**Hand-over note: carbon fibre prosthetic foot**

I visited a group of limb-fitting clinics that fits, aligns and looks after its wearers' legs, and replaces whatever fails. They want a passive carbon fibre prosthetic foot for active walkers of up to 88 kg, the top of their stiffness category 4. They expect to fit 3,000 a year.

**What it has to do**
- Soften the landing: the heel should give at least 15 mm under 1,000 N.
- Soften standing and stepping down: with the foot flat, the leg should sink at least 5 mm under 1,000 N.
- Return energy at push-off.
- Keep good ground contact on side slopes of up to 8 degrees.

**What it must fit**
- The leg ends in a standard adult female receiver with four M8 set screws and a spherical seat of 25 mm radius. It needs the standard male pyramid: 17.5 mm across the top flats, 11.5 mm tall, faces leaning 15 degrees. The clinic sets the alignment there.
- The foot goes inside the clinic's own size 26 shell. The room reaches 72 mm behind and 185 mm ahead of the leg's axis, and is 50 mm wide at the heel and 65 mm at the ball.
- Shorter wearers leave 175 mm from the sole to the top of the pyramid.
- At most 500 g without shell and sock.

**Strength and life**
- ISO 10328, level P5: 2,240 N proof on heel and on forefoot, and 4,480 N on each without breaking.
- Two million steps at 1,330 N on heel and forefoot.

**Daily use**
- It gets wet in rain and bathrooms, and dries inside a closed shell. Water must not collect in it.
- The clinics don't want to retighten anything inside the foot between fittings. Only alignment, shell and sock are their work.

The designer's answer:

**What a step asks of the foot**

Distances run from the leg's vertical axis and from the floor. The heel load acts 53 mm behind the axis, the push-off load 104 mm ahead, at the ball. At proof the ball gives 2,240 N × 104 mm = 233 N m about the axis and the heel 119 N m, so push-off rules the main spring and the mount. The heel has its own problem: 15 mm of give under 1,000 N, yet 4,480 N without breaking. Laminate breaks without yielding, so it has to bear the ultimate load, which the springs as drawn don't yet do. I take 85 GPa and 1,000 MPa in bending, both to be proved on samples.

**Finding enough spring in a short foot**

A flat keel under the pyramid would be low and simple, but has only 104 mm of leaf from axis to ball. At a given stress, stored energy grows with the volume that bends. The height allows a C instead: the keel starts at a sloping pad under the pyramid, runs back and round, then forward to the toes. That gives over 190 mm of spring between pad and ball, though the C itself gives only about 0.3 mm under 1,000 N with the foot flat. The sinking comes mainly from the sole plate and the keel's leg.

**A heel spring that starts at the toes**

The usual heel is a short leaf bolted under the arch. Bolted 20 mm ahead of the axis, it has 73 mm to the load. To give 15 mm under 1,000 N at 43 mm net width it may be only 3 mm thick, and at proof it would see 2,240 × 73 / (43 × 3² / 6), over 2,500 MPa. It breaks.

So the sole plate runs the foot's full length and meets the keel only at the toes. It starts soft, with about 20 mm of travel at the heel tip. As the load grows, the gap closes from the front and the arch comes to bear on the keel, which shortens the free leaf and stiffens it. It also leaves the sole plate without a bolt hole.

**Side slopes without an ankle joint**

A joint would add wear and upkeep. Slots 2.5 mm wide split both springs lengthwise instead. The heel halves' centres lie 24 mm apart, so an 8 degree slope asks for 3.4 mm of difference between them, little against 20 mm of travel. At the ball it is about 4.2 mm. The sole plate keeps a 19.5 mm bridge between its heel and toe slots; the keel is slotted from the toes to the foot of the C.

**Laminate where the moment is**

The keel tapers from 15 mm at the back of the C to 8 mm at 17 mm ahead of the axis and 3.7 mm at the ball, while it widens from 30 to 56.6 mm. That keeps the stress fairly even along the middle of the leg. At 17 mm ahead, 2,240 × 87 / (39 × 8² / 6) = 470 MPa at proof, and 940 at the ultimate load. The sole plate is about 5.3 mm thick ahead of the arch and 3.1 at the heel.

Unidirectional plies at 0, 15, 30 and 45 degrees lie between woven skins. At 3,000 a year a heated matched tool is justified. Each spring is cured as a wide blank, then its outline, slots and holes are milled. This asks for a side profile that is constant across the width, with thickness changing only along the length.

**Holding the toes together**

A rigid joint would concentrate the movement at its edge, so a 1 mm layer of urethane is injected between the tips. Two PA6 pins in each toe set line and gap until it cures. At heel strike the sole plate levers the tips apart at the bond's rear edge. An aramid wrap, 12 mm wide and 0.3 mm thick, is meant to take that pull, which has yet to be worked out for 4,480 N. Moulded TPU caps enclose tips and wraps; the slot opens out between the toes to leave about 6 mm between the caps.

**One bolt, then closed for good**

The pad slopes 38 degrees down to the rear, so a straight key reaches the bolt from above and behind. From below, the keel's leg lies in the driver's line. One M10 × 30 screw clamps the pyramid's stem to the pad. 48 N m gives about 25 kN, or 430 MPa on 58 mm², against 600 MPa yield for grade A4-80. About the seat's front edge, 23 mm from the bolt, this resists 575 N m. The ball puts 2,240 × 111 mm = 249 N m on the joint at proof and about 500 at ultimate, so at proof it should not tip, though part of the seat will open, slightly at proof and more at ultimate. A torque wrench may leave a quarter less preload, or 431 N m, so for the ultimate load the bolt's tension must be calculated with the seat open. A dowel stops rotation.

The nut is a stainless load plate under the pad. Its thread lies below the pad, which leaves 16.5 mm of bolt free to stretch and hold its preload.

**Titanium inside, stainless where the receiver rubs**

The stem is stressed most where the bolt's counterbore cuts its flare. I estimate ±280 MPa there in the cyclic test. Aluminium 7075 endures roughly 160, so the pyramid is titanium grade 5 (roughly 500), turned and then milled. Titanium galls when rubbed, so the spherical seat is a separate polished ring of stainless steel 316. It stands on a shoulder of the pyramid, and the receiver's clamping force closes there and not through the plastic below.

**Keeping water out of the mount**

A moulded ABS shell, the wedge, surrounds stem and bolt head. It is filled with urethane potting, which also fills the 0.2 mm gap under the dome ring. An ABS cover shuts in the load plate below; it stays hollow and relies on its glued rim. There are no cables or hoses.

**Order of assembly and service**

The pins go into the sole plate and the keel is pressed on. Then come bond, wraps and caps. Load plate, dowel and pyramid follow, bedded in epoxy, and the bolt with slow-curing locker. The foot is proof-loaded and the bolt drawn up again before the locker sets, so that bedding-in does not cost preload later. Wedge, potting, dome ring and cover close the joint. The clinic adjusts only the receiver, shell and sock.

**Check against the brief**

- Pyramid and spherical seat: met. 17.5 mm across the top flats, 11.5 tall, 15 degrees, and 25 mm radius.
- Room in the shell: met. 64.5 mm behind, 168 ahead, 45 wide at the heel, 57 at the ball, against 72, 185, 50 and 65.
- Height: met, 158 mm against 175.
- Mass: met by estimate, 410 to 440 g against 500, for the springs as drawn; stronger ones weigh more, so it must be added up again.
- Heel give of 15 mm: about 20 mm expected; to be tested.
- Sinking 5 mm with the foot flat: estimated at just under 6 mm under 1,000 N; to be tested.
- Energy return: to be tested.
- Side slopes of 8 degrees: the slots allow it; ground contact to be tested.
- 2,240 N proof: keel at about 470 MPa, sole plate estimated at about 900; to be tested.
- 4,480 N: missed, and the weakest point. The keel has at best 6% in hand with the load on the ball. If it stood at the caps' mouths, 124 mm ahead, 4,480 × 107 / 416 = 1,152 MPa would break it. At 48 mm ahead, where the keel is 6 mm thick, it would even be 4,480 × 76 / (45.7 × 6² / 6) = 1,242 MPa. With the load on the heel, the sole plate may pass 1,000 MPa too. A spring that snaps throws the wearer, so before release both springs must be made strong enough for 4,480 N, the keel also with the load at the caps' mouths. The heel's 15 mm of give and the 5 mm of sinking must be kept. That is the difficulty: at 48 mm ahead the keel needs at least 12% more thickness, which makes it about 40% stiffer there, and if it grows downward the arch bears on it sooner. So the thicknesses of both springs have to be worked out together, with the places where they touch under each load, and then tested to 4,480 N on heel and forefoot. The model doesn't have these stronger springs yet; it still has the ones described above. The stem is in doubt too: ±280 MPa at 1,330 N becomes about 940, above titanium grade 5's yield of roughly 830, so its flare has to be worked out for this load and thickened if it falls short.
- Two million steps: to be tested, above all the stem and the toe bonds.
- Water and upkeep: the room round the stem is filled, and nothing inside can be retightened. Whether the bolt keeps enough preload as the laminate creeps has to be measured over the two million steps. The cover is hollow, and only its glued rim keeps water out; to be tested.

I accept two drawbacks. The keel's thickness makes the forefoot firm. And the closed mount cannot be repaired: a damaged pyramid or spring means a new foot.

design.py (build123d, millimetres) builds the pieces and their assembly, and ends with product, the parts list, where each made piece names the folder of its shop programs. Its other words: bodies: what moves as one, the first standing still; joins: how the copies of a body hold; joints: a tree, each at 0 in the pose drawn; order: each copy with the way it comes from, and how far; show: about six seconds of the product at work; flexes: a piece that bends as the hinge; in_place: wound, tied or threaded where it sits; limbs: a latch, tab or flap that bends as part of its piece; carries: the load of its use; yearly: how many are made in a year; spec: the ratings, loads, sizes and flows of such a product.

FILE: design.py
"""Carbon fibre prosthetic foot, size 26: a C-shaped keel, a full-length sole plate and a male pyramid.

The pyramid stands on the z axis, the toes point to -y, and +x is the wearer's left.
"""
import functools
from math import asin, cos, degrees, radians, sin, sqrt, tan

from build123d import *


# Both springs are laid up from carbon and epoxy prepreg, of about 85 GPa and 1000 MPa in bending. Each face has a woven skin;
# under it the unidirectional plies repeat inward at these angles to the foot's length, and the innermost drop off as a spring thins
LAMINATE = "carbon fibre epoxy laminate"
SKIN_PLY, PLY = 0.25, 0.15
PLY_ANGLES = (0, 0, 15, -15, 30, -30, 45, -45, 30, -30, 15, -15)

# The sloping pad of the keel, under the mount
PAD_SLOPE = 38
PAD_THICK = 11.5
PAD_HEIGHT = 106.5  # of its underside, on the pyramid's axis
PAD_RADIUS = 22.5  # of its nose, about the pyramid's axis
PAD_FLAT = 36  # down the slope from the axis to where the C begins

# The keel's inner face from the C to the toes: y, z and the laminate's thickness there. It is thickest at the back of the C
KEEL_ROWS = [(36.5, 76, 11.9), (41.4, 67.3, 13.5), (43.6, 57, 15), (42.1, 50.8, 15), (37.8, 45.5, 13.8), (29, 41, 12.2), (10, 34.6, 10.2),
             (-17, 26.2, 8), (-48, 17.8, 6), (-80, 11, 4.6), (-104, 8.4, 3.7)]
WAIST, WAIST_AT = 15, 34  # half width at the foot of the C, and the y at which it is reached
FLANK_FROM, FLANK_TO, FLANK_BLEND = 57, 97, 20  # heights between which the C widens from the waist to the pad
BACK_FROM, BACK_ANGLE, BACK_BLEND = 32, 23, 5  # the back corners of the C are bevelled
SPINE_FROM, SPINE_ANGLE = 53, 38  # from this y the bevels close in more steeply
KEEL_PLAN = [(17.7, 8), (22.4, -32), (26.5, -72)]  # half width and y, from the waist to the ball of the foot

# The sole plate's upper face from the heel to the toes: y, z and thickness
SOLE_ROWS = [(67, 4.3, 3.1), (53, 3.4, 3.3), (36, 6, 4), (10, 11.4, 4.8), (-18, 13, 5.2), (-46, 10.2, 5.3), (-76, 5.3, 4.8), (-102, 3.7, 3.6)]
SOLE_PLAN = [(21.7, 28), (20.5, 2), (22.5, -32), (26.5, -72)]
HEEL_END, HEEL_HALF, HEEL_CORNER = 64.5, 22.6, 14

# The forefoot's outline, common to both springs
BALL_HALF, BALL_AT = 28.3, -104
TOE_RADIUS, TOE_CENTRE = 23.5, -143.5
EDGE_ROUND = 0.8
BLANK_HALF = 31  # of the springs' side profiles, before the outline trims them

# The toes are straight under the caps; their frame lies in the middle of the bond, at the caps' mouths
TOE_ROOT = (-124, 5.4)
TOE_SPRING = 10
TOE_THICK = 3  # each spring, at the cap's mouth
TOE_TAPER = 1  # degrees by which each spring thins toward its tip
TOE_RUN = 47  # of the untrimmed springs
CAP_WALL = 1.1  # from the springs to the cap's outside
CAP_ROUND = 2
CAP_LIP = 0.4  # the rounding of its mouth

# Under each cap: two pins that set the springs in line and apart, the urethane between them, and an aramid wrap
BOND_THICK = 1
BOND_CORNERS = [(5, -3), (26.2, -3), (21.2, -35.3), (5, -42.4)]
BOND_ROUND = 23
PIN_DIA, PIN_PRESS, PIN_LENGTH, PIN_COLLAR = 4, 0.05, 5, 7
PIN_ACROSS, PIN_RUNS = 12.5, (18, 32)
WRAP_THICK, WRAP_FROM, WRAP_WIDTH = 0.3, 1.5, 12
TOE_EASE, EASE_OFFSET = 0.6, 1  # the chamfer that spares the wrap beside the slot, and its cutter's distance from the slot's wall
GLUE_LINE = 0.1

# The slots that split toes and heel
SLOT = 2.5
KEEL_SLOT_END = 37  # along the keel's leg
LEG_SLOPE = 15  # the keel's slot is cut square to its leg
SOLE_SLOT_END = -72
HEEL_SLOT_END = -50
FLARE_FROM, FLARE_TO, FLARE_HALF = -109, -121, 4.1
FLARE_DRAFT = 0.6

# Adult male pyramid and dome, for a standard receiver with four M8 set screws, which sets and locks the alignment
COLLAR_TOP = 146.5
PYRAMID_HEIGHT = 11.5
PYRAMID_FLATS = 17.5  # at the top
PYRAMID_LEAN = 15
PYRAMID_ROOT, ROOT_LIFT = 3, 0.6  # the faces run out in the neck's rounding, above the collar
CORNER_DIA = 21.4  # of the turned cone that blunts the corners, at the top
CORNER_LEAN = 13
CROWN_ROUND = 2
NECK_ROUND = 2.5
COLLAR_DIA = 27
DOME_SPHERE = 25
DOME_HEIGHT = 6
DOME_DIA = 39.6
RING_PLAY = 0.15  # off the collar, for retaining compound
RING_GAP = 0.2  # over the wedge and full of potting, so that the ring bears on the pyramid's shoulder alone
SPIGOT_LENGTH = 3.5  # of the ring's foot
RING_SEAT = DOME_HEIGHT + SPIGOT_LENGTH
LEAD_IN = 0.5
EDGE_BREAK = 0.3

# The pyramid's stem flares to its seat on the pad, inside the wedge; a counterbore in its back takes the bolt's head
STEM_DIA, FOOT_DIA = 34, 47
FOOT_FROM, FOOT_TO, STEM_END = 20, 40, 43.4  # under the collar's top
FOOT_BLEND = 20  # stem and flare meet in this radius, since the counterbore's edge crosses there and every step bends it
SHELF, POCKET_DIA, POCKET_ROUND = 5, 19, 1.5
ROOT_ROUND = 0.5
SEAT_FRONT, SEAT_RELIEF = 23, 1  # the seat ends so far up the slope from the bolt, which then clamps its middle

# Wedge body: depth under the dome ring, half width, reach to the front and to the rear, fullness of the rear
WEDGE_ROWS = [(RING_GAP, 19.9, 19.9, 19.9, 2), (2.5, 20.9, 21.2, 21.2, 2.05), (6, 21.4, 22, 22.5, 2.15), (11, 21.7, 22.3, 23.6, 2.3),
              (17, 21.9, 22.5, 24.5, 2.45), (24, 22.1, 22.7, 25.4, 2.6), (31, 22.3, 22.9, 26.2, 2.7), (38, 22.5, 23.1, 26.9, 2.75),
              (45, 22.7, 23.3, 27.5, 2.8)]
SEAM, SEAM_HEIGHT = 0.7, 1  # the wedge's edge turns under, which leaves a groove along the keel
WEDGE_WALL, WEDGE_PLAY = 2, 0.15
GUIDE, GUIDE_PLAY, GUIDE_LENGTH = 1.3, 0.2, 8  # four ribs round the stem

# Fastening, square to the pad; places are measured down the pad's slope from the bolt
BOLT_DIA, BOLT_LENGTH, HEAD_DIA, HEAD_HEIGHT, KEY_FLATS, KEY_DEPTH = 10, 30, 16, 10, 8, 5.5  # ISO 4762 M10x30
BOLT_PITCH, BOLT_CLEAR = 1.5, 10.5
HEAD_SINK = 11.7  # the countersink that clears the fillet under the bolt's head, up to 11.2 across in ISO 4762
DOWEL_AT = -18
DOWEL_DIA, DOWEL_LENGTH = 5, 14  # ISO 2338
DOWEL_DEPTH = 8  # of each of its two holes
DOWEL_CLEAR = 5.1  # in the stem, where the bed of epoxy fills the play
PLATE_THICK, PLATE_WIDTH, PLATE_SPAN = 5, 22, 8
HUB_DIA, HUB_LENGTH = 17, 6  # the thread lies in flange and hub only, so the bolt stretches freely through shelf and pad
EYE_WIDTH, EYE_SPAN = 14, 3  # the oblong hole in the pad
PILOT_PLAY, PILOT_LENGTH = 0.1, 6  # of the load plate's boss in it

# Cover: a ball that runs out level into the pad behind it
COVER_RADIUS = 19
COVER_AT = 4.7
COVER_SUNK = 0.5  # the ball's centre lies inside the pad, which gives the rim its draft
COVER_WALL = 1.6
RIB, RIB_PLAY, RIB_DRAFT, RIB_ROUND = 1, 0.4, 0.5, 0.4

# How far the springs bend at most, in degrees, and about where
FOREFOOT_BEND, FOREFOOT_BACK, BALL_HEIGHT = 12, 1, 6.5  # 13 mm at the toe tips, and 43 together with the C
SHOCK_BEND, SHOCK_BACK, SHOCK_AT = 8, 3, (51, 56)  # 8 mm down at the pyramid
HEEL_BEND, HEEL_AT = 12, (-35, 9)  # 20 mm at the tip
WEARER = 860  # newtons: 88 kg, the top of stiffness category 4
PROOF = 2240  # newtons on the heel alone and on the ball alone: ISO 10328, level P5; the laminate is sized for twice this, the level's ultimate load

# Frames: the pad's underside and top, with y down the slope; the toes; the mount
PAD = Pos(0, 0, PAD_HEIGHT) * Rot(-PAD_SLOPE, 0, 0)
SEAT = PAD * Pos(0, 0, PAD_THICK)
TOES = Pos(0, *TOE_ROOT) * Rot(-TOE_SPRING, 0, 0)
PINS = [TOES * Pos(side * PIN_ACROSS, -run) for side in (1, -1) for run in PIN_RUNS]
LEG = Pos(0, FLARE_FROM, TOE_ROOT[1]) * Rot(LEG_SLOPE, 0, 0) * Pos(0, -FLARE_FROM, 0)
COLLAR = Pos(0, 0, COLLAR_TOP)
BOLT = SEAT * Pos(0, 0, SHELF)
RING = Pos(0, 0, COLLAR_TOP - DOME_HEIGHT)
PAD_RUN = PAD_RADIUS / cos(radians(PAD_SLOPE)) + PAD_THICK * tan(radians(PAD_SLOPE)) + 1.5  # of the untrimmed pad
FAR = 200


def side_point(frame, y, z):
    """A point of a tilted frame, as seen from the side."""
    place = (frame * Pos(0, y, z)).position
    return Vector(place.Y, place.Z)


def toe_point(run, side, outer=True, wall=0):
    """A point on the keel (side 1) or sole plate (side -1), so far ahead of the caps' mouths, in the toes' frame."""
    return -run, side * (BOND_THICK / 2 + outer * (TOE_THICK - run * tan(radians(TOE_TAPER))) + wall)


def spring_faces(rows, side, start=None):
    """The curved part of a spring: its tool face through the rows, and its other face one thickness behind."""
    faces = []
    for outer in (side > 0, side < 0):
        root, tip = (side_point(TOES, *toe_point(run, side, outer)) for run in (0, TOE_RUN))
        if faces:
            points = [Vector(y, z) + faces[0].tangent_at(Vector(y, z)).rotate(Axis.Z, 90) * thick for y, z, thick in rows]
        else:
            points = [Vector(y, z) for y, z, _ in rows]
        way = (points[1] - points[0]) if start is None else Vector(1, 0).rotate(Axis.Z, -PAD_SLOPE)
        first = [] if start is None else [start[len(faces)]]
        faces.append(Edge.make_spline([*first, *points, root], [way.normalized(), (tip - root).normalized()], scale=False))
    return faces


@functools.cache
def keel_faces():
    """The keel's inner and outer face from the side, each from the pad's nose to the toe."""
    curves = spring_faces(KEEL_ROWS, 1, [side_point(frame, PAD_FLAT, 0) for frame in (PAD, SEAT)])
    return [Wire([Edge.make_line(side_point(frame, -PAD_RUN, 0), curve @ 0), curve,
                  Edge.make_line(curve @ 1, side_point(TOES, *toe_point(TOE_RUN, 1, outer)))])
            for curve, frame, outer in zip(curves, (PAD, SEAT), (True, False))]


@functools.cache
def sole_faces():
    """The sole plate's upper and lower face from the side, each from the heel to the toe."""
    return [Wire([curve, Edge.make_line(curve @ 1, side_point(TOES, *toe_point(TOE_RUN, -1, outer)))])
            for curve, outer in zip(spring_faces(SOLE_ROWS, -1), (False, True))]


def side_profile(faces):
    """The section of a spring between its two faces."""
    with BuildSketch(Plane.YZ.offset(-BLANK_HALF)) as profile:
        with BuildLine():
            add(faces)
            Line(faces[0] @ 0, faces[1] @ 0)
            Line(faces[0] @ 1, faces[1] @ 1)
        make_face()
    return profile.sketch


def toe_line(grow=0):
    """Half the outline from the ball of the foot round to the toe tip: two tangent arcs."""
    length, step = BALL_AT - TOE_CENTRE, BALL_HALF - TOE_RADIUS
    flank = (length**2 + BALL_HALF**2 - TOE_RADIUS**2) / (2 * step)
    turn = degrees(asin(length / (flank - TOE_RADIUS)))
    with BuildLine() as line:
        side = JernArc((BALL_HALF + grow, BALL_AT), (0, -1), flank + grow, -turn)
        JernArc(side @ 1, side % 1, TOE_RADIUS + grow, turn - 90)
    return line.line


def keel_line():
    """Half the outline of the keel's lower leg, seen from above."""
    with BuildLine() as line:
        Polyline((0, HEEL_END), (WAIST, HEEL_END), (WAIST, WAIST_AT))
        Spline((WAIST, WAIST_AT), *KEEL_PLAN, (BALL_HALF, BALL_AT), tangents=[(0, -1), (0, -1)])
        add(toe_line())
    return line.line


def sole_line():
    """Half the outline of the sole plate, seen from above."""
    with BuildLine() as line:
        back = Line((0, HEEL_END), (HEEL_HALF - HEEL_CORNER, HEEL_END))
        corner = JernArc(back @ 1, back % 1, HEEL_CORNER, -90)
        Spline(corner @ 1, *SOLE_PLAN, (BALL_HALF, BALL_AT), tangents=[(0, -1), (0, -1)])
        add(toe_line())
    return line.line


def plan(half):
    """The whole outline from its half."""
    with BuildSketch() as outline:
        with BuildLine():
            add(half)
            mirror(about=Plane.YZ)
        make_face()
    return outline.sketch


def flare_half(y):
    """Half the gap between the toes."""
    return FLARE_HALF + (FLARE_TO - y) * tan(radians(FLARE_DRAFT))


def flare_line():
    """The left side of the gap between the toes, from the slot to beyond the tips."""
    tip = TOE_CENTRE - TOE_RADIUS - 5
    return [(SLOT / 2, FLARE_FROM), (FLARE_HALF, FLARE_TO), (flare_half(tip), tip)]


def toe_slot(end):
    """The slot from the toes back to y = end. It opens out between the toes to make room for the caps."""
    edge = flare_line()
    with BuildSketch() as slot:
        Polygon(*[(-x, y) for x, y in edge], *edge[::-1], align=None)
        with Locations((0, (end + FLARE_TO) / 2)):
            SlotCenterToCenter(end - FLARE_TO, SLOT, rotation=90)
    return slot.sketch


def rim_edges(part):
    """The edges where a spring's two faces meet its trimmed side."""
    faces = part.faces().filter_by(lambda f: all(abs(f.normal_at(u, v).X) < 1e-6 for u, v in ((0.2, 0.3), (0.7, 0.8))) and
                                   abs(f.center().Y - HEEL_END) > 0.01)
    edges = [edge for face in faces for edge in face.edges()]
    return [edge for edge in edges if edges.count(edge) == 1]


def seat_plane(frame):
    """The top of the keel's pad, in a piece's own frame."""
    return Plane(frame.inverse() * SEAT)


def ease_line(side):
    """Where the chamfer runs along the left toe of the keel (side 1) or sole plate (side -1): its two ends on the outer face, in the toes' frame."""
    ends = [toe_point(run, side) for run in (WRAP_FROM, TOE_RUN)]
    return [Vector(flare_half(side_point(TOES, y, z).X) - EASE_OFFSET, y, z) for y, z in ends]


def toe_chamfers(side):
    # What the chamfers take off a spring's two toes
    root, tip = ease_line(side)
    face = Plane((root + tip) / 2, x_dir=tip - root, z_dir=Vector(side, 0, 0).cross(root - tip))
    with BuildPart() as chamfers:
        with BuildSketch(Plane(TOES * face.offset(TOE_EASE).location)):
            SlotCenterToCenter((tip - root).length, 2 * (EASE_OFFSET + 2 * TOE_EASE))
        extrude(amount=-2.5 * TOE_EASE, taper=45)
        mirror(about=Plane.YZ)
    return chamfers.part


@functools.cache
def make_keel():
    """The main spring: split from the toes to the foot of the C, and solid from there to the pad."""
    middle = FLANK_FROM - 5
    with BuildPart() as trim:
        with BuildSketch(Plane.XZ) as front:
            flank = [(WAIST, middle), (WAIST, FLANK_FROM), (PAD_RADIUS, FLANK_TO), (PAD_RADIUS, FAR)]
            Polygon(*flank, *[(-x, z) for x, z in flank[::-1]], align=None)
            fillet(front.vertices().filter_by_position(Axis.Y, FLANK_FROM, FLANK_TO), FLANK_BLEND)
        extrude(amount=HEEL_END, both=True)
        with BuildSketch():
            with Locations((0, HEEL_END / 2)):
                SlotCenterToCenter(HEEL_END, 2 * PAD_RADIUS, rotation=90)
        extrude(amount=FAR, mode=Mode.INTERSECT)
        extrude(plan(keel_line()), amount=middle, dir=(0, 0, 1))
        with BuildSketch():
            spine = PAD_RADIUS - (SPINE_FROM - BACK_FROM) * tan(radians(BACK_ANGLE))
            with Locations(Pos(PAD_RADIUS, BACK_FROM) * Rot(0, 0, BACK_ANGLE)):
                Rectangle(PAD_RADIUS, HEEL_END, align=Align.MIN)
            with Locations(Pos(spine, SPINE_FROM) * Rot(0, 0, SPINE_ANGLE)):
                Rectangle(PAD_RADIUS, WAIST, align=Align.MIN)
            mirror(about=Plane.YZ)
        extrude(amount=FAR, mode=Mode.SUBTRACT)
        fillet(trim.edges(Select.LAST).filter_by(lambda e: e.bounding_box().size.Z > 1 and e.center().Y < SPINE_FROM + 1), BACK_BLEND)
    with BuildPart() as keel:
        extrude(side_profile(keel_faces()), amount=2 * BLANK_HALF)
        add(trim.part, mode=Mode.INTERSECT)
        fillet(rim_edges(keel.part), EDGE_ROUND)
        extrude(LEG * toe_slot(KEEL_SLOT_END), amount=middle - 10, both=True, mode=Mode.SUBTRACT)
        add(toe_chamfers(1), mode=Mode.SUBTRACT)
        with Locations(PINS):
            Hole(PIN_DIA / 2, 2 * TOE_THICK)
        with BuildSketch(Plane(SEAT)):
            SlotCenterToCenter(EYE_SPAN, EYE_WIDTH, rotation=90)
        extrude(amount=PAD_THICK + 1, both=True, mode=Mode.SUBTRACT)
        with Locations(SEAT * Pos(0, DOWEL_AT)):
            CounterSinkHole(DOWEL_DIA / 2, DOWEL_DIA / 2 + EDGE_BREAK, DOWEL_DEPTH, 90)
    return keel.part


@functools.cache
def make_sole_plate():
    """The heel spring: it runs the foot's whole length, and is fast to the keel at the toes only."""
    with BuildPart() as sole:
        extrude(side_profile(sole_faces()), amount=2 * BLANK_HALF)
        extrude(plan(sole_line()), amount=FAR, both=True, mode=Mode.INTERSECT)
        fillet(rim_edges(sole.part), EDGE_ROUND)
        with BuildSketch():
            add(toe_slot(SOLE_SLOT_END))
            with Locations((0, (HEEL_END + HEEL_SLOT_END) / 2)):
                SlotCenterToCenter(HEEL_END - HEEL_SLOT_END, SLOT, rotation=90)
        extrude(amount=FAR, both=True, mode=Mode.SUBTRACT)
        add(toe_chamfers(-1), mode=Mode.SUBTRACT)
        with Locations(PINS):
            Hole(PIN_DIA / 2, 2 * TOE_THICK)
    return sole.part


def toe_body(wall, start=0, end=TOE_RUN):
    """The left pair of bonded tips, grown by so much, between two distances ahead of the cap's mouth."""
    tip = TOE_CENTRE - TOE_RADIUS - 5
    level = Plane(TOES.inverse())
    with BuildPart() as body:
        with BuildSketch(Plane.YZ):
            Polygon(*[toe_point(run, side, wall=wall) for run, side in ((start, 1), (end, 1), (end, -1), (start, -1))], align=None)
        extrude(amount=BALL_HALF + 2)
        with BuildSketch(level):
            with BuildLine():
                add(toe_line(wall))
                Polyline((BALL_HALF + wall, BALL_AT), (0, BALL_AT), (0, TOE_CENTRE - TOE_RADIUS - wall))
            make_face()
            Polygon((-1, BALL_AT), (-1, tip), (flare_half(tip) - wall, tip), (flare_half(BALL_AT) - wall, BALL_AT), align=None, mode=Mode.SUBTRACT)
        extrude(amount=FAR, both=True, mode=Mode.INTERSECT)
        edges = body.edges().filter_by_position(Axis.Y, 0.1 - end, -0.1 - start)
        if wall < CAP_WALL:
            fillet(edges.filter_by(lambda e: abs(e.center().Z) > 2), EDGE_ROUND - 0.1 + wall)
        else:
            fillet(edges.filter_by(lambda e: abs(e.center().Z) > 2 or e.center().X < FLARE_HALF), CAP_ROUND)
    return body.part


def cap_body():
    """The left cap's outside, which blends down toward the springs at its mouth."""
    with BuildPart() as body:
        add(toe_body(CAP_WALL))
        fillet(body.faces().sort_by(Axis.Y)[-1].edges(), CAP_LIP)
    return body.part


def cap_pocket():
    # The room for the tips and, at the mouth, for their wrap, with a film of glue all round
    with BuildPart() as pocket:
        add(toe_body(GLUE_LINE))
        add(toe_body(WRAP_THICK + GLUE_LINE, -1, WRAP_FROM + WRAP_WIDTH + 1))
    return pocket.part


@functools.cache
def make_left_toe_cap():
    """A polyurethane sock over one pair of bonded tips."""
    with BuildPart() as cap:
        add(cap_body())
        add(cap_pocket(), mode=Mode.SUBTRACT)
    return cap.part


@functools.cache
def make_right_toe_cap():
    with BuildPart() as cap:
        add(make_left_toe_cap())
        mirror(about=Plane.YZ, mode=Mode.REPLACE)
    return cap.part


@functools.cache
def make_toe_bond():
    """The elastic layer that is injected between keel and sole plate, round the pins."""
    with BuildPart() as bond:
        with BuildSketch() as pad:
            Polygon(*BOND_CORNERS[::-1], align=None)
            fillet(pad.vertices().sort_by_distance((*BOND_CORNERS[2], 0))[0], BOND_ROUND)
            with Locations([(PIN_ACROSS, -run) for run in PIN_RUNS]):
                Circle(PIN_COLLAR / 2, mode=Mode.SUBTRACT)
        extrude(amount=BOND_THICK / 2, both=True)
    return bond.part


@functools.cache
def make_toe_pin():
    # Pressed into both springs, it holds them in line while the bond cures; its collar sets the bond's thickness
    with BuildPart() as pin:
        Cylinder((PIN_DIA + PIN_PRESS) / 2, PIN_LENGTH)
        chamfer(pin.edges().filter_by(GeomType.CIRCLE), EDGE_BREAK)
        Cylinder(PIN_COLLAR / 2, BOND_THICK)
    return pin.part


@functools.cache
def make_left_toe_wrap():
    # At heel strike the sole plate levers on the keel and pulls the tips apart; this band round both keeps the bond from peeling
    with BuildPart() as wrap:
        add(toe_body(WRAP_THICK, WRAP_FROM, WRAP_FROM + WRAP_WIDTH))
        add(toe_body(0, 0, WRAP_FROM + WRAP_WIDTH + 1), mode=Mode.SUBTRACT)
    return wrap.part


@functools.cache
def make_right_toe_wrap():
    with BuildPart() as wrap:
        add(make_left_toe_wrap())
        mirror(about=Plane.YZ, mode=Mode.REPLACE)
    return wrap.part


def pyramid_section():
    """The turned half section of pyramid, collar, shoulder and stem. The receiver's clamping force closes through the shoulder."""
    collar, stem, foot = (COLLAR_DIA - RING_PLAY) / 2, STEM_DIA / 2, FOOT_DIA / 2
    neck = CORNER_DIA / 2 - PYRAMID_HEIGHT * tan(radians(CORNER_LEAN))
    with BuildSketch(Plane.XZ) as section:
        Polygon((0, -STEM_END), (foot, -STEM_END), (foot, -FOOT_TO), (stem, -FOOT_FROM), (stem, -RING_SEAT), (collar, -RING_SEAT),
                (collar, 0), (neck, 0), (CORNER_DIA / 2, PYRAMID_HEIGHT), (0, PYRAMID_HEIGHT), align=None)
        fillet(section.vertices().group_by(Axis.Y)[-1].sort_by(Axis.X)[-1], CROWN_ROUND)
        fillet(section.vertices().sort_by_distance((neck, 0, 0))[0], NECK_ROUND)
        fillet(section.vertices().sort_by_distance((collar, -RING_SEAT, 0))[0], ROOT_ROUND)
        fillet(section.vertices().sort_by_distance((stem, -FOOT_FROM, 0))[0], FOOT_BLEND)
        chamfer(section.vertices().sort_by_distance((collar, 0, 0))[0], EDGE_BREAK)
        chamfer(section.vertices().sort_by_distance((stem, -RING_SEAT, 0))[0], LEAD_IN)
    return section.sketch


def head_pocket():
    # The counterbore for the bolt's head, in the seat's frame
    with BuildPart() as pocket:
        with BuildSketch(Plane.XY.offset(SHELF)):
            Circle(POCKET_DIA / 2)
        extrude(amount=STEM_DIA)
        fillet(pocket.edges().group_by(Axis.Z)[0], POCKET_ROUND)
    return pocket.part


@functools.cache
def make_pyramid():
    """The male pyramid with its collar, and the stem that the bolt clamps onto the pad."""
    root = PYRAMID_FLATS / 2 - (PYRAMID_HEIGHT - ROOT_LIFT) * tan(radians(PYRAMID_LEAN))
    seat = COLLAR.inverse() * SEAT
    with BuildPart() as pyramid:
        revolve(pyramid_section(), Axis.Z)
        split(bisect_by=seat_plane(COLLAR), keep=Keep.TOP)
        for plane in (Plane.XZ, Plane.YZ):
            with BuildSketch(plane) as faces:
                Polygon((root, ROOT_LIFT), (COLLAR_DIA, ROOT_LIFT), (COLLAR_DIA, PYRAMID_HEIGHT), (PYRAMID_FLATS / 2, PYRAMID_HEIGHT), align=None)
                fillet(faces.vertices().sort_by(Axis.X)[0], PYRAMID_ROOT)
                mirror(about=Plane.YZ)
            extrude(amount=COLLAR_DIA, both=True, mode=Mode.SUBTRACT)
        add(seat * head_pocket(), mode=Mode.SUBTRACT)
        with Locations(seat * Pos(0, -SEAT_FRONT)):
            Box(FOOT_DIA, STEM_DIA, 2 * SEAT_RELIEF, align=(Align.CENTER, Align.MAX, Align.CENTER), mode=Mode.SUBTRACT)
        for place, dia, depth in ((0, BOLT_CLEAR, SHELF + 1), (DOWEL_AT, DOWEL_CLEAR, DOWEL_DEPTH)):
            with Locations(seat * Pos(0, place) * Rot(180, 0, 0)):
                CounterSinkHole(dia / 2, dia / 2 + EDGE_BREAK, depth, 90)
        with Locations(seat * Pos(0, 0, SHELF)):
            CounterSinkHole(BOLT_CLEAR / 2, HEAD_SINK / 2, SHELF, 90)
    return pyramid.part


def dome_centre():
    """Height of the sphere's centre over the ring's underside."""
    return DOME_HEIGHT - sqrt(DOME_SPHERE**2 - (COLLAR_DIA / 2 + EDGE_BREAK) ** 2)


@functools.cache
def make_dome_ring():
    """The polished seat on which the leg's receiver swivels and clamps."""
    with BuildPart() as ring:
        with BuildSketch(Plane.XZ) as section:
            with Locations((COLLAR_DIA / 2, 0)):
                Rectangle((DOME_DIA - COLLAR_DIA) / 2, DOME_HEIGHT, align=Align.MIN)
            with Locations((0, dome_centre())):
                Circle(DOME_SPHERE, mode=Mode.INTERSECT)
            with Locations((COLLAR_DIA / 2, 0)):
                Rectangle((STEM_DIA - COLLAR_DIA) / 2, SPIGOT_LENGTH, align=(Align.MIN, Align.MAX))
            chamfer(section.vertices().group_by(Axis.Y)[0], LEAD_IN)
        revolve(axis=Axis.Z)
    return ring.part


@functools.cache
def wedge_body(inset=0):
    """The wedge's outside, or a face so far within it, round at the dome and D-shaped lower down, before the pad's slope cuts it."""
    with BuildPart() as body:
        for depth, half, front, rear, full in WEDGE_ROWS[inset >= WEDGE_WALL:]:
            points = []
            for angle in map(radians, range(90, 450, 15)):
                reach, power = (rear, full) if sin(angle) > 0 else (front, 2)
                radius = (abs(cos(angle) / half) ** power + abs(sin(angle) / reach) ** power) ** (-1 / power) - inset
                points.append((radius * cos(angle), radius * sin(angle)))
            with BuildSketch(Plane.XY.offset(-depth)):
                with BuildLine():
                    Spline(*points, periodic=True)
                make_face()
        loft()
    return body.part


def wedge_rim(inset, height):
    """The wedge's outline, set in by so much, at a height over the pad."""
    with BuildPart() as body:
        add(wedge_body(inset))
        split(bisect_by=seat_plane(RING).offset(height), keep=Keep.TOP)
    return body.faces().filter_by(GeomType.PLANE).sort_by(Axis.Z)[0]


def wedge_lip():
    """The wedge's lower edge, which turns under toward the pad."""
    with BuildPart() as lip:
        loft([wedge_rim(SEAM, 0), wedge_rim(0, SEAM_HEIGHT)])
    return lip.part


@functools.cache
def wedge_room():
    # The hollow over the stem and the bolt's head, less four ribs with ramps that lead onto the stem, and the bore for the ring's foot
    top, stem = -WEDGE_ROWS[1][0], STEM_DIA / 2
    with BuildPart() as ribs:
        with BuildSketch(Plane.XY.offset(top)):
            with PolarLocations(stem + GUIDE_PLAY, 4, 45):
                SlotOverall(GUIDE_LENGTH, GUIDE, align=(Align.MIN, Align.CENTER))
        extrude(amount=-2 * GUIDE_LENGTH, taper=RIB_DRAFT)
        with Locations((0, 0, top - GUIDE_LENGTH)):
            Cone(stem + GUIDE_LENGTH + 1, stem, GUIDE_LENGTH + 1, align=(Align.CENTER, Align.CENTER, Align.MAX), mode=Mode.SUBTRACT)
    with BuildPart() as room:
        add(wedge_body(WEDGE_WALL))
        fillet(room.faces().sort_by(Axis.Z)[-1].edges(), WEDGE_WALL / 2)
        add(ribs.part, mode=Mode.SUBTRACT)
        with Locations((0, 0, -RING_GAP)):
            Cylinder(stem + WEDGE_PLAY, -top - RING_GAP, align=(Align.CENTER, Align.CENTER, Align.MAX))
    return room.part


@functools.cache
def make_wedge():
    """The glossy shell between dome and pad. It goes on after the bolt and shuts its head in; the stem within bears the load."""
    with BuildPart() as wedge:
        add(wedge_body())
        split(bisect_by=seat_plane(RING).offset(SEAM_HEIGHT), keep=Keep.TOP)
        add(wedge_lip())
        add(wedge_room(), mode=Mode.SUBTRACT)
    return wedge.part


@functools.cache
def make_potting():
    # It fills the wedge round stem and bolt, and the gap under the dome ring out to its rim, so that water finds no way in and no room
    with BuildPart() as potting:
        add(wedge_room())
        split(bisect_by=seat_plane(RING), keep=Keep.TOP)
        Cylinder(DOME_DIA / 2, RING_GAP, align=(Align.CENTER, Align.CENTER, Align.MAX))
        with Locations((0, 0, -SPIGOT_LENGTH)):
            Cylinder(STEM_DIA / 2, SPIGOT_LENGTH, align=(Align.CENTER, Align.CENTER, Align.MIN), mode=Mode.SUBTRACT)
        add(RING.inverse() * COLLAR * make_pyramid(), mode=Mode.SUBTRACT)
        add(RING.inverse() * BOLT * make_bolt(), mode=Mode.SUBTRACT)
        add(potting.solids().sort_by(SortBy.VOLUME)[-1], mode=Mode.REPLACE)  # the bolt's head keeps it out of the bolt's hole
    return potting.part


@functools.cache
def make_load_plate():
    # The bolt's nut. Its flange spreads the clamping force and locates the cover; its oblong boss keys it in the pad
    with BuildPart() as plate:
        with BuildSketch():
            with Locations((0, PLATE_SPAN / 2)):
                SlotCenterToCenter(PLATE_SPAN, PLATE_WIDTH, rotation=90)
        extrude(amount=PLATE_THICK)
        chamfer(plate.edges().group_by(Axis.Z)[0], LEAD_IN)
        with BuildSketch(Plane.XY.offset(PLATE_THICK)):
            SlotCenterToCenter(EYE_SPAN, EYE_WIDTH - PILOT_PLAY, rotation=90)
        extrude(amount=PILOT_LENGTH)
        chamfer(plate.edges().group_by(Axis.Z)[-1], LEAD_IN)
        Cylinder(HUB_DIA / 2, HUB_LENGTH, align=(Align.CENTER, Align.CENTER, Align.MAX))
        chamfer(plate.edges().group_by(Axis.Z)[0], 2 * LEAD_IN)
        Hole(BOLT_DIA / 2)  # M10
        with Locations((0, 0, PLATE_THICK + PILOT_LENGTH)):
            CounterSinkHole(BOLT_CLEAR / 2, BOLT_CLEAR / 2 + EDGE_BREAK, PILOT_LENGTH, 90)
    return plate.part


def cover_body(radius):
    """A ball and its level tail, in the cover's frame: z = 0 is the pad's underside."""
    upright = Plane(Pos(0, 0, COVER_SUNK) * Rot(PAD_SLOPE, 0, 0) * Rot(90, 0, 0))
    with BuildPart() as body:
        with BuildSketch(upright) as half:
            Circle(radius)
            split(bisect_by=Plane.XZ, keep=Keep.TOP)
        revolve(half.sketch, Axis(upright.origin, (-1, 0, 0)), 150)
        extrude(half.sketch, amount=-2 * radius)
    return body.part


def cover_room():
    # The hollow over the bolt's tip, less three ribs that stand round the load plate
    plate = -COVER_AT
    ribs = [((PLATE_WIDTH / 2 + RIB_PLAY, plate + PLATE_SPAN / 4), 0), ((-PLATE_WIDTH / 2 - RIB_PLAY, plate + PLATE_SPAN / 4), 180),
            ((0, plate + PLATE_SPAN + PLATE_WIDTH / 2 + RIB_PLAY), 90)]
    with BuildPart() as room:
        hollow = cover_body(COVER_RADIUS - COVER_WALL)
        add(hollow)
        for place, angle in ribs:
            with BuildSketch(Plane.XY.offset(-LEAD_IN)):
                with Locations(Pos(*place) * Rot(0, 0, angle)):
                    SlotOverall(COVER_RADIUS, RIB, align=(Align.MIN, Align.CENTER))
            extrude(amount=-COVER_RADIUS, taper=-RIB_DRAFT, mode=Mode.SUBTRACT)
        roots = new_edges(hollow, combined=room.part).filter_by(lambda e: e.length > 2 * RIB and hollow.shell().distance_to(e.center()) < 0.01)
        fillet(roots, RIB_ROUND)
    return room.part


@functools.cache
def make_cover():
    """The rounded cover that shuts load plate and bolt away from the sock."""
    with BuildPart() as cover:
        add(cover_body(COVER_RADIUS))
        add(cover_room(), mode=Mode.SUBTRACT)
        split(bisect_by=Plane.XY, keep=Keep.BOTTOM)
    return cover.part


def make_bolt():
    with BuildPart() as bolt:
        Cylinder(HEAD_DIA / 2, HEAD_HEIGHT, align=(Align.CENTER, Align.CENTER, Align.MIN))
        chamfer(bolt.edges().sort_by(Axis.Z)[-1], 2 * LEAD_IN)
        with BuildSketch(Plane.XY.offset(HEAD_HEIGHT)):
            RegularPolygon(KEY_FLATS / 2, 6, major_radius=False)
        extrude(amount=-KEY_DEPTH, mode=Mode.SUBTRACT)
        Cylinder(BOLT_DIA / 2, BOLT_LENGTH, align=(Align.CENTER, Align.CENTER, Align.MAX))
        chamfer(bolt.edges().sort_by(Axis.Z)[0], LEAD_IN)
    return bolt.part


def make_dowel():
    with BuildPart() as dowel:
        Cylinder(DOWEL_DIA / 2, DOWEL_LENGTH, align=(Align.CENTER, Align.CENTER, Align.MIN))
        chamfer(dowel.edges().filter_by(GeomType.CIRCLE), LEAD_IN)
    return dowel.part


if __name__ == "__main__":
    assembly = Compound(children=[
        Location() * make_sole_plate(),  # Sole plate-1
        Location() * make_keel(),  # Keel-1
        *[place * make_toe_pin() for place in PINS],  # Toe pin
        TOES * make_toe_bond(),  # Toe bond-1
        TOES * Rot(0, 180, 0) * make_toe_bond(),  # Toe bond-2
        TOES * make_left_toe_wrap(),  # Left toe wrap-1
        TOES * make_right_toe_wrap(),  # Right toe wrap-1
        TOES * make_left_toe_cap(),  # Left toe cap-1
        TOES * make_right_toe_cap(),  # Right toe cap-1
        COLLAR * make_pyramid(),  # Pyramid-1
        RING * make_wedge(),  # Wedge-1
        RING * make_dome_ring(),  # Dome ring-1
        SEAT * Pos(0, DOWEL_AT, -DOWEL_LENGTH / 2) * make_dowel(),  # Dowel-1
        PAD * Pos(0, 0, -PLATE_THICK) * make_load_plate(),  # Load plate-1
        BOLT * make_bolt(),  # Bolt-1
        RING * make_potting(),  # Potting-1
        PAD * Pos(0, COVER_AT) * make_cover(),  # Cover-1
    ])

MOUNT = ["Pyramid-1", "Wedge-1", "Dome ring-1", "Dowel-1", "Load plate-1", "Bolt-1", "Potting-1", "Cover-1"]
SPRINGS, TOE_PINS = ["Sole plate-1", "Keel-1"], [f"Toe pin-{n + 1}" for n in range(len(PINS))]
BONDS, WRAPS, CAPS = ["Toe bond-1", "Toe bond-2"], ["Left toe wrap-1", "Right toe wrap-1"], ["Left toe cap-1", "Right toe cap-1"]
PAD_UP, PAD_DOWN, TOE_UP, TOE_WAY = list(Plane(PAD).z_dir), list(-Plane(PAD).z_dir), list(Plane(TOES).z_dir), list(-Plane(TOES).y_dir)


def heel(name, side):
    """One half of the split heel. Together the halves take the heel strike, and singly a side slope."""
    return {"name": name, "of": "Sole plate-1", "box": [[min(0, side * BLANK_HALF), HEEL_AT[0], -1], [max(0, side * BLANK_HALF), HEEL_END + 5, 20]],
            "at": [side * HEEL_HALF / 2, *HEEL_AT], "axis": [1, 0, 0], "range": [0, HEEL_BEND]}


# The foot is passive: the wearer's weight bends the two springs, and there is no drive, cable or board.
product = {
    "name": "Carbon fibre prosthetic foot",
    "yearly": 3000,
    "pieces": {
        "Sole plate": {"folder": "sole_plate", "material": LAMINATE, "finish": "#38383b plastic"},
        "Keel": {"folder": "keel", "material": LAMINATE, "finish": "#38383b plastic"},
        "Toe pin": {"folder": "toe_pin", "material": "PA6", "finish": "black plastic"},
        "Toe bond": {"bought": "two-part structural urethane adhesive, 70 Shore A", "material": "urethane rubber", "finish": "black rubber", "grams": 0.6},
        **{name: {"bought": "unidirectional aramid tape 12 x 0.15, two turns, wet with epoxy", "material": "aramid", "finish": "black plastic", "grams": 0.3}
           for name in ("Left toe wrap", "Right toe wrap")},
        "Left toe cap": {"folder": "left_toe_cap", "material": "TPU", "finish": "black plastic"},
        "Right toe cap": {"folder": "right_toe_cap", "material": "TPU", "finish": "black plastic"},
        "Pyramid": {"folder": "pyramid", "material": "titanium grade 5", "finish": "#cbc8c2 stainless steel"},
        "Wedge": {"folder": "wedge", "material": "ABS", "finish": "black plastic"},
        "Dome ring": {"folder": "dome_ring", "material": "stainless steel 316", "finish": "stainless steel"},
        "Load plate": {"folder": "load_plate", "material": "stainless steel 316", "finish": "stainless steel",
                       "threads": [{"male": False, "d": BOLT_DIA, "pitch": BOLT_PITCH, "from": [0, 0, -HUB_LENGTH], "to": [0, 0, PLATE_THICK]}]},
        "Potting": {"bought": "two-part urethane potting compound, 70 Shore A", "material": "urethane rubber", "finish": "black rubber", "grams": 9},
        "Cover": {"folder": "cover", "material": "ABS", "finish": "black plastic"},
        "Bolt": {"bought": "ISO4762 M10x30", "material": "stainless steel 316", "finish": "stainless steel"},  # A4-80
        "Dowel": {"bought": "ISO2338 5x14", "material": "stainless steel 316", "finish": "stainless steel"},
    },
    "bodies": {"sole": [], "keel": ["Keel-1", *MOUNT]},
    "joins": [*([pin, spring, "press"] for pin in TOE_PINS for spring in SPRINGS),
              *([copy, spring, "glue"] for copy in BONDS + WRAPS + CAPS for spring in SPRINGS),
              ["Load plate-1", "Keel-1", "glue"], ["Pyramid-1", "Keel-1", "glue"],  # both are bedded in epoxy
              ["Bolt-1", "Load plate-1", "glue"],  # thread locker
              ["Wedge-1", "Keel-1", "glue"],  # a bead of elastic urethane in the seam
              *(["Potting-1", copy, "glue"] for copy in ("Keel-1", "Pyramid-1", "Bolt-1", "Wedge-1", "Dome ring-1")),
              ["Dome ring-1", "Pyramid-1", "glue"],  # retaining compound; in use the receiver clamps the ring onto its shoulder
              ["Cover-1", "Keel-1", "glue"]],
    "joints": [{"name": "forefoot", "type": "hinge", "on": "sole", "moves": "keel", "at": [0, BALL_AT, BALL_HEIGHT], "axis": [1, 0, 0],
                "range": [-FOREFOOT_BACK, FOREFOOT_BEND], "flexes": "Keel-1"}],
    "limbs": [
        {"name": "shock", "of": "Keel-1", "box": [[-BLANK_HALF, -BLANK_HALF, SHOCK_AT[1]], [BLANK_HALF, HEEL_END, COLLAR_TOP]],
         "at": [0, *SHOCK_AT], "axis": [1, 0, 0], "range": [-SHOCK_BACK, SHOCK_BEND], "with": MOUNT},
        heel("left heel", 1),
        heel("right heel", -1),
    ],
    "order": [
        {"put": ["Sole plate-1"]},
        {"put": TOE_PINS, "from": TOE_UP, "travel": 10},
        {"put": ["Keel-1"], "from": TOE_UP, "travel": 30},  # pressed onto the pins' collars, with a 2 mm shim in the gap over the arch until the bond has cured
        {"put": BONDS, "in_place": "poured"},  # between abraded, primed faces, inside a removable gasket; cured 4 h at 60 C
        {"put": WRAPS, "in_place": "wound"},
        {"put": CAPS, "from": TOE_WAY, "travel": 55},
        {"put": ["Load plate-1"], "from": PAD_DOWN, "travel": 20},
        {"put": ["Dowel-1"], "from": PAD_UP, "travel": 20},
        {"put": ["Pyramid-1"], "from": PAD_UP, "travel": 20},
        # 48 N m for 25 kN, by a straight 8 mm key from above and behind. The foot is then proof-loaded, and the bolt is
        # drawn up again before its slow-curing locker sets, so that the joint has bedded in before it is shut away for good
        {"put": ["Bolt-1"], "from": PAD_UP, "travel": 55},
        {"put": ["Wedge-1"], "from": [0, 0, 1], "travel": 65},
        {"put": ["Potting-1"], "in_place": "poured"},  # to the brim, through the counterbore's opening behind the collar
        {"put": ["Dome ring-1"], "from": [0, 0, 1], "travel": 30},  # into the wet potting; what wells out at the rim is wiped off
        {"put": ["Cover-1"], "from": PAD_DOWN, "travel": 25},
    ],
    "show": [{"move": {"left heel": HEEL_BEND, "right heel": HEEL_BEND, "shock": -SHOCK_BACK}, "seconds": 0.9},
             {"move": {"left heel": 0, "right heel": 0, "shock": SHOCK_BEND}, "seconds": 1},
             {"move": {"forefoot": FOREFOOT_BEND}, "seconds": 1.2},
             {"move": {"forefoot": 0, "shock": 0}, "seconds": 0.8},
             {"move": {"left heel": HEEL_BEND, "shock": SHOCK_BEND / 2}, "seconds": 0.7},
             {"move": {"left heel": 0, "right heel": HEEL_BEND}, "seconds": 0.8},
             {"move": {"right heel": 0, "shock": 0}, "seconds": 0.6}],
    "carries": [{"on": ["Pyramid-1"], "newtons": WEARER}],  # standing on this foot alone
    "spec": {"grams": 410,
             # The leg's load line runs through the heel at heel strike, and through the ball at push-off
             "loads": [{"on": "Pyramid-1", "newtons": PROOF, "way": [0, 0, -1], "at": [0, y, COLLAR_TOP]} for y in (SOLE_ROWS[1][0], BALL_AT)]},
}
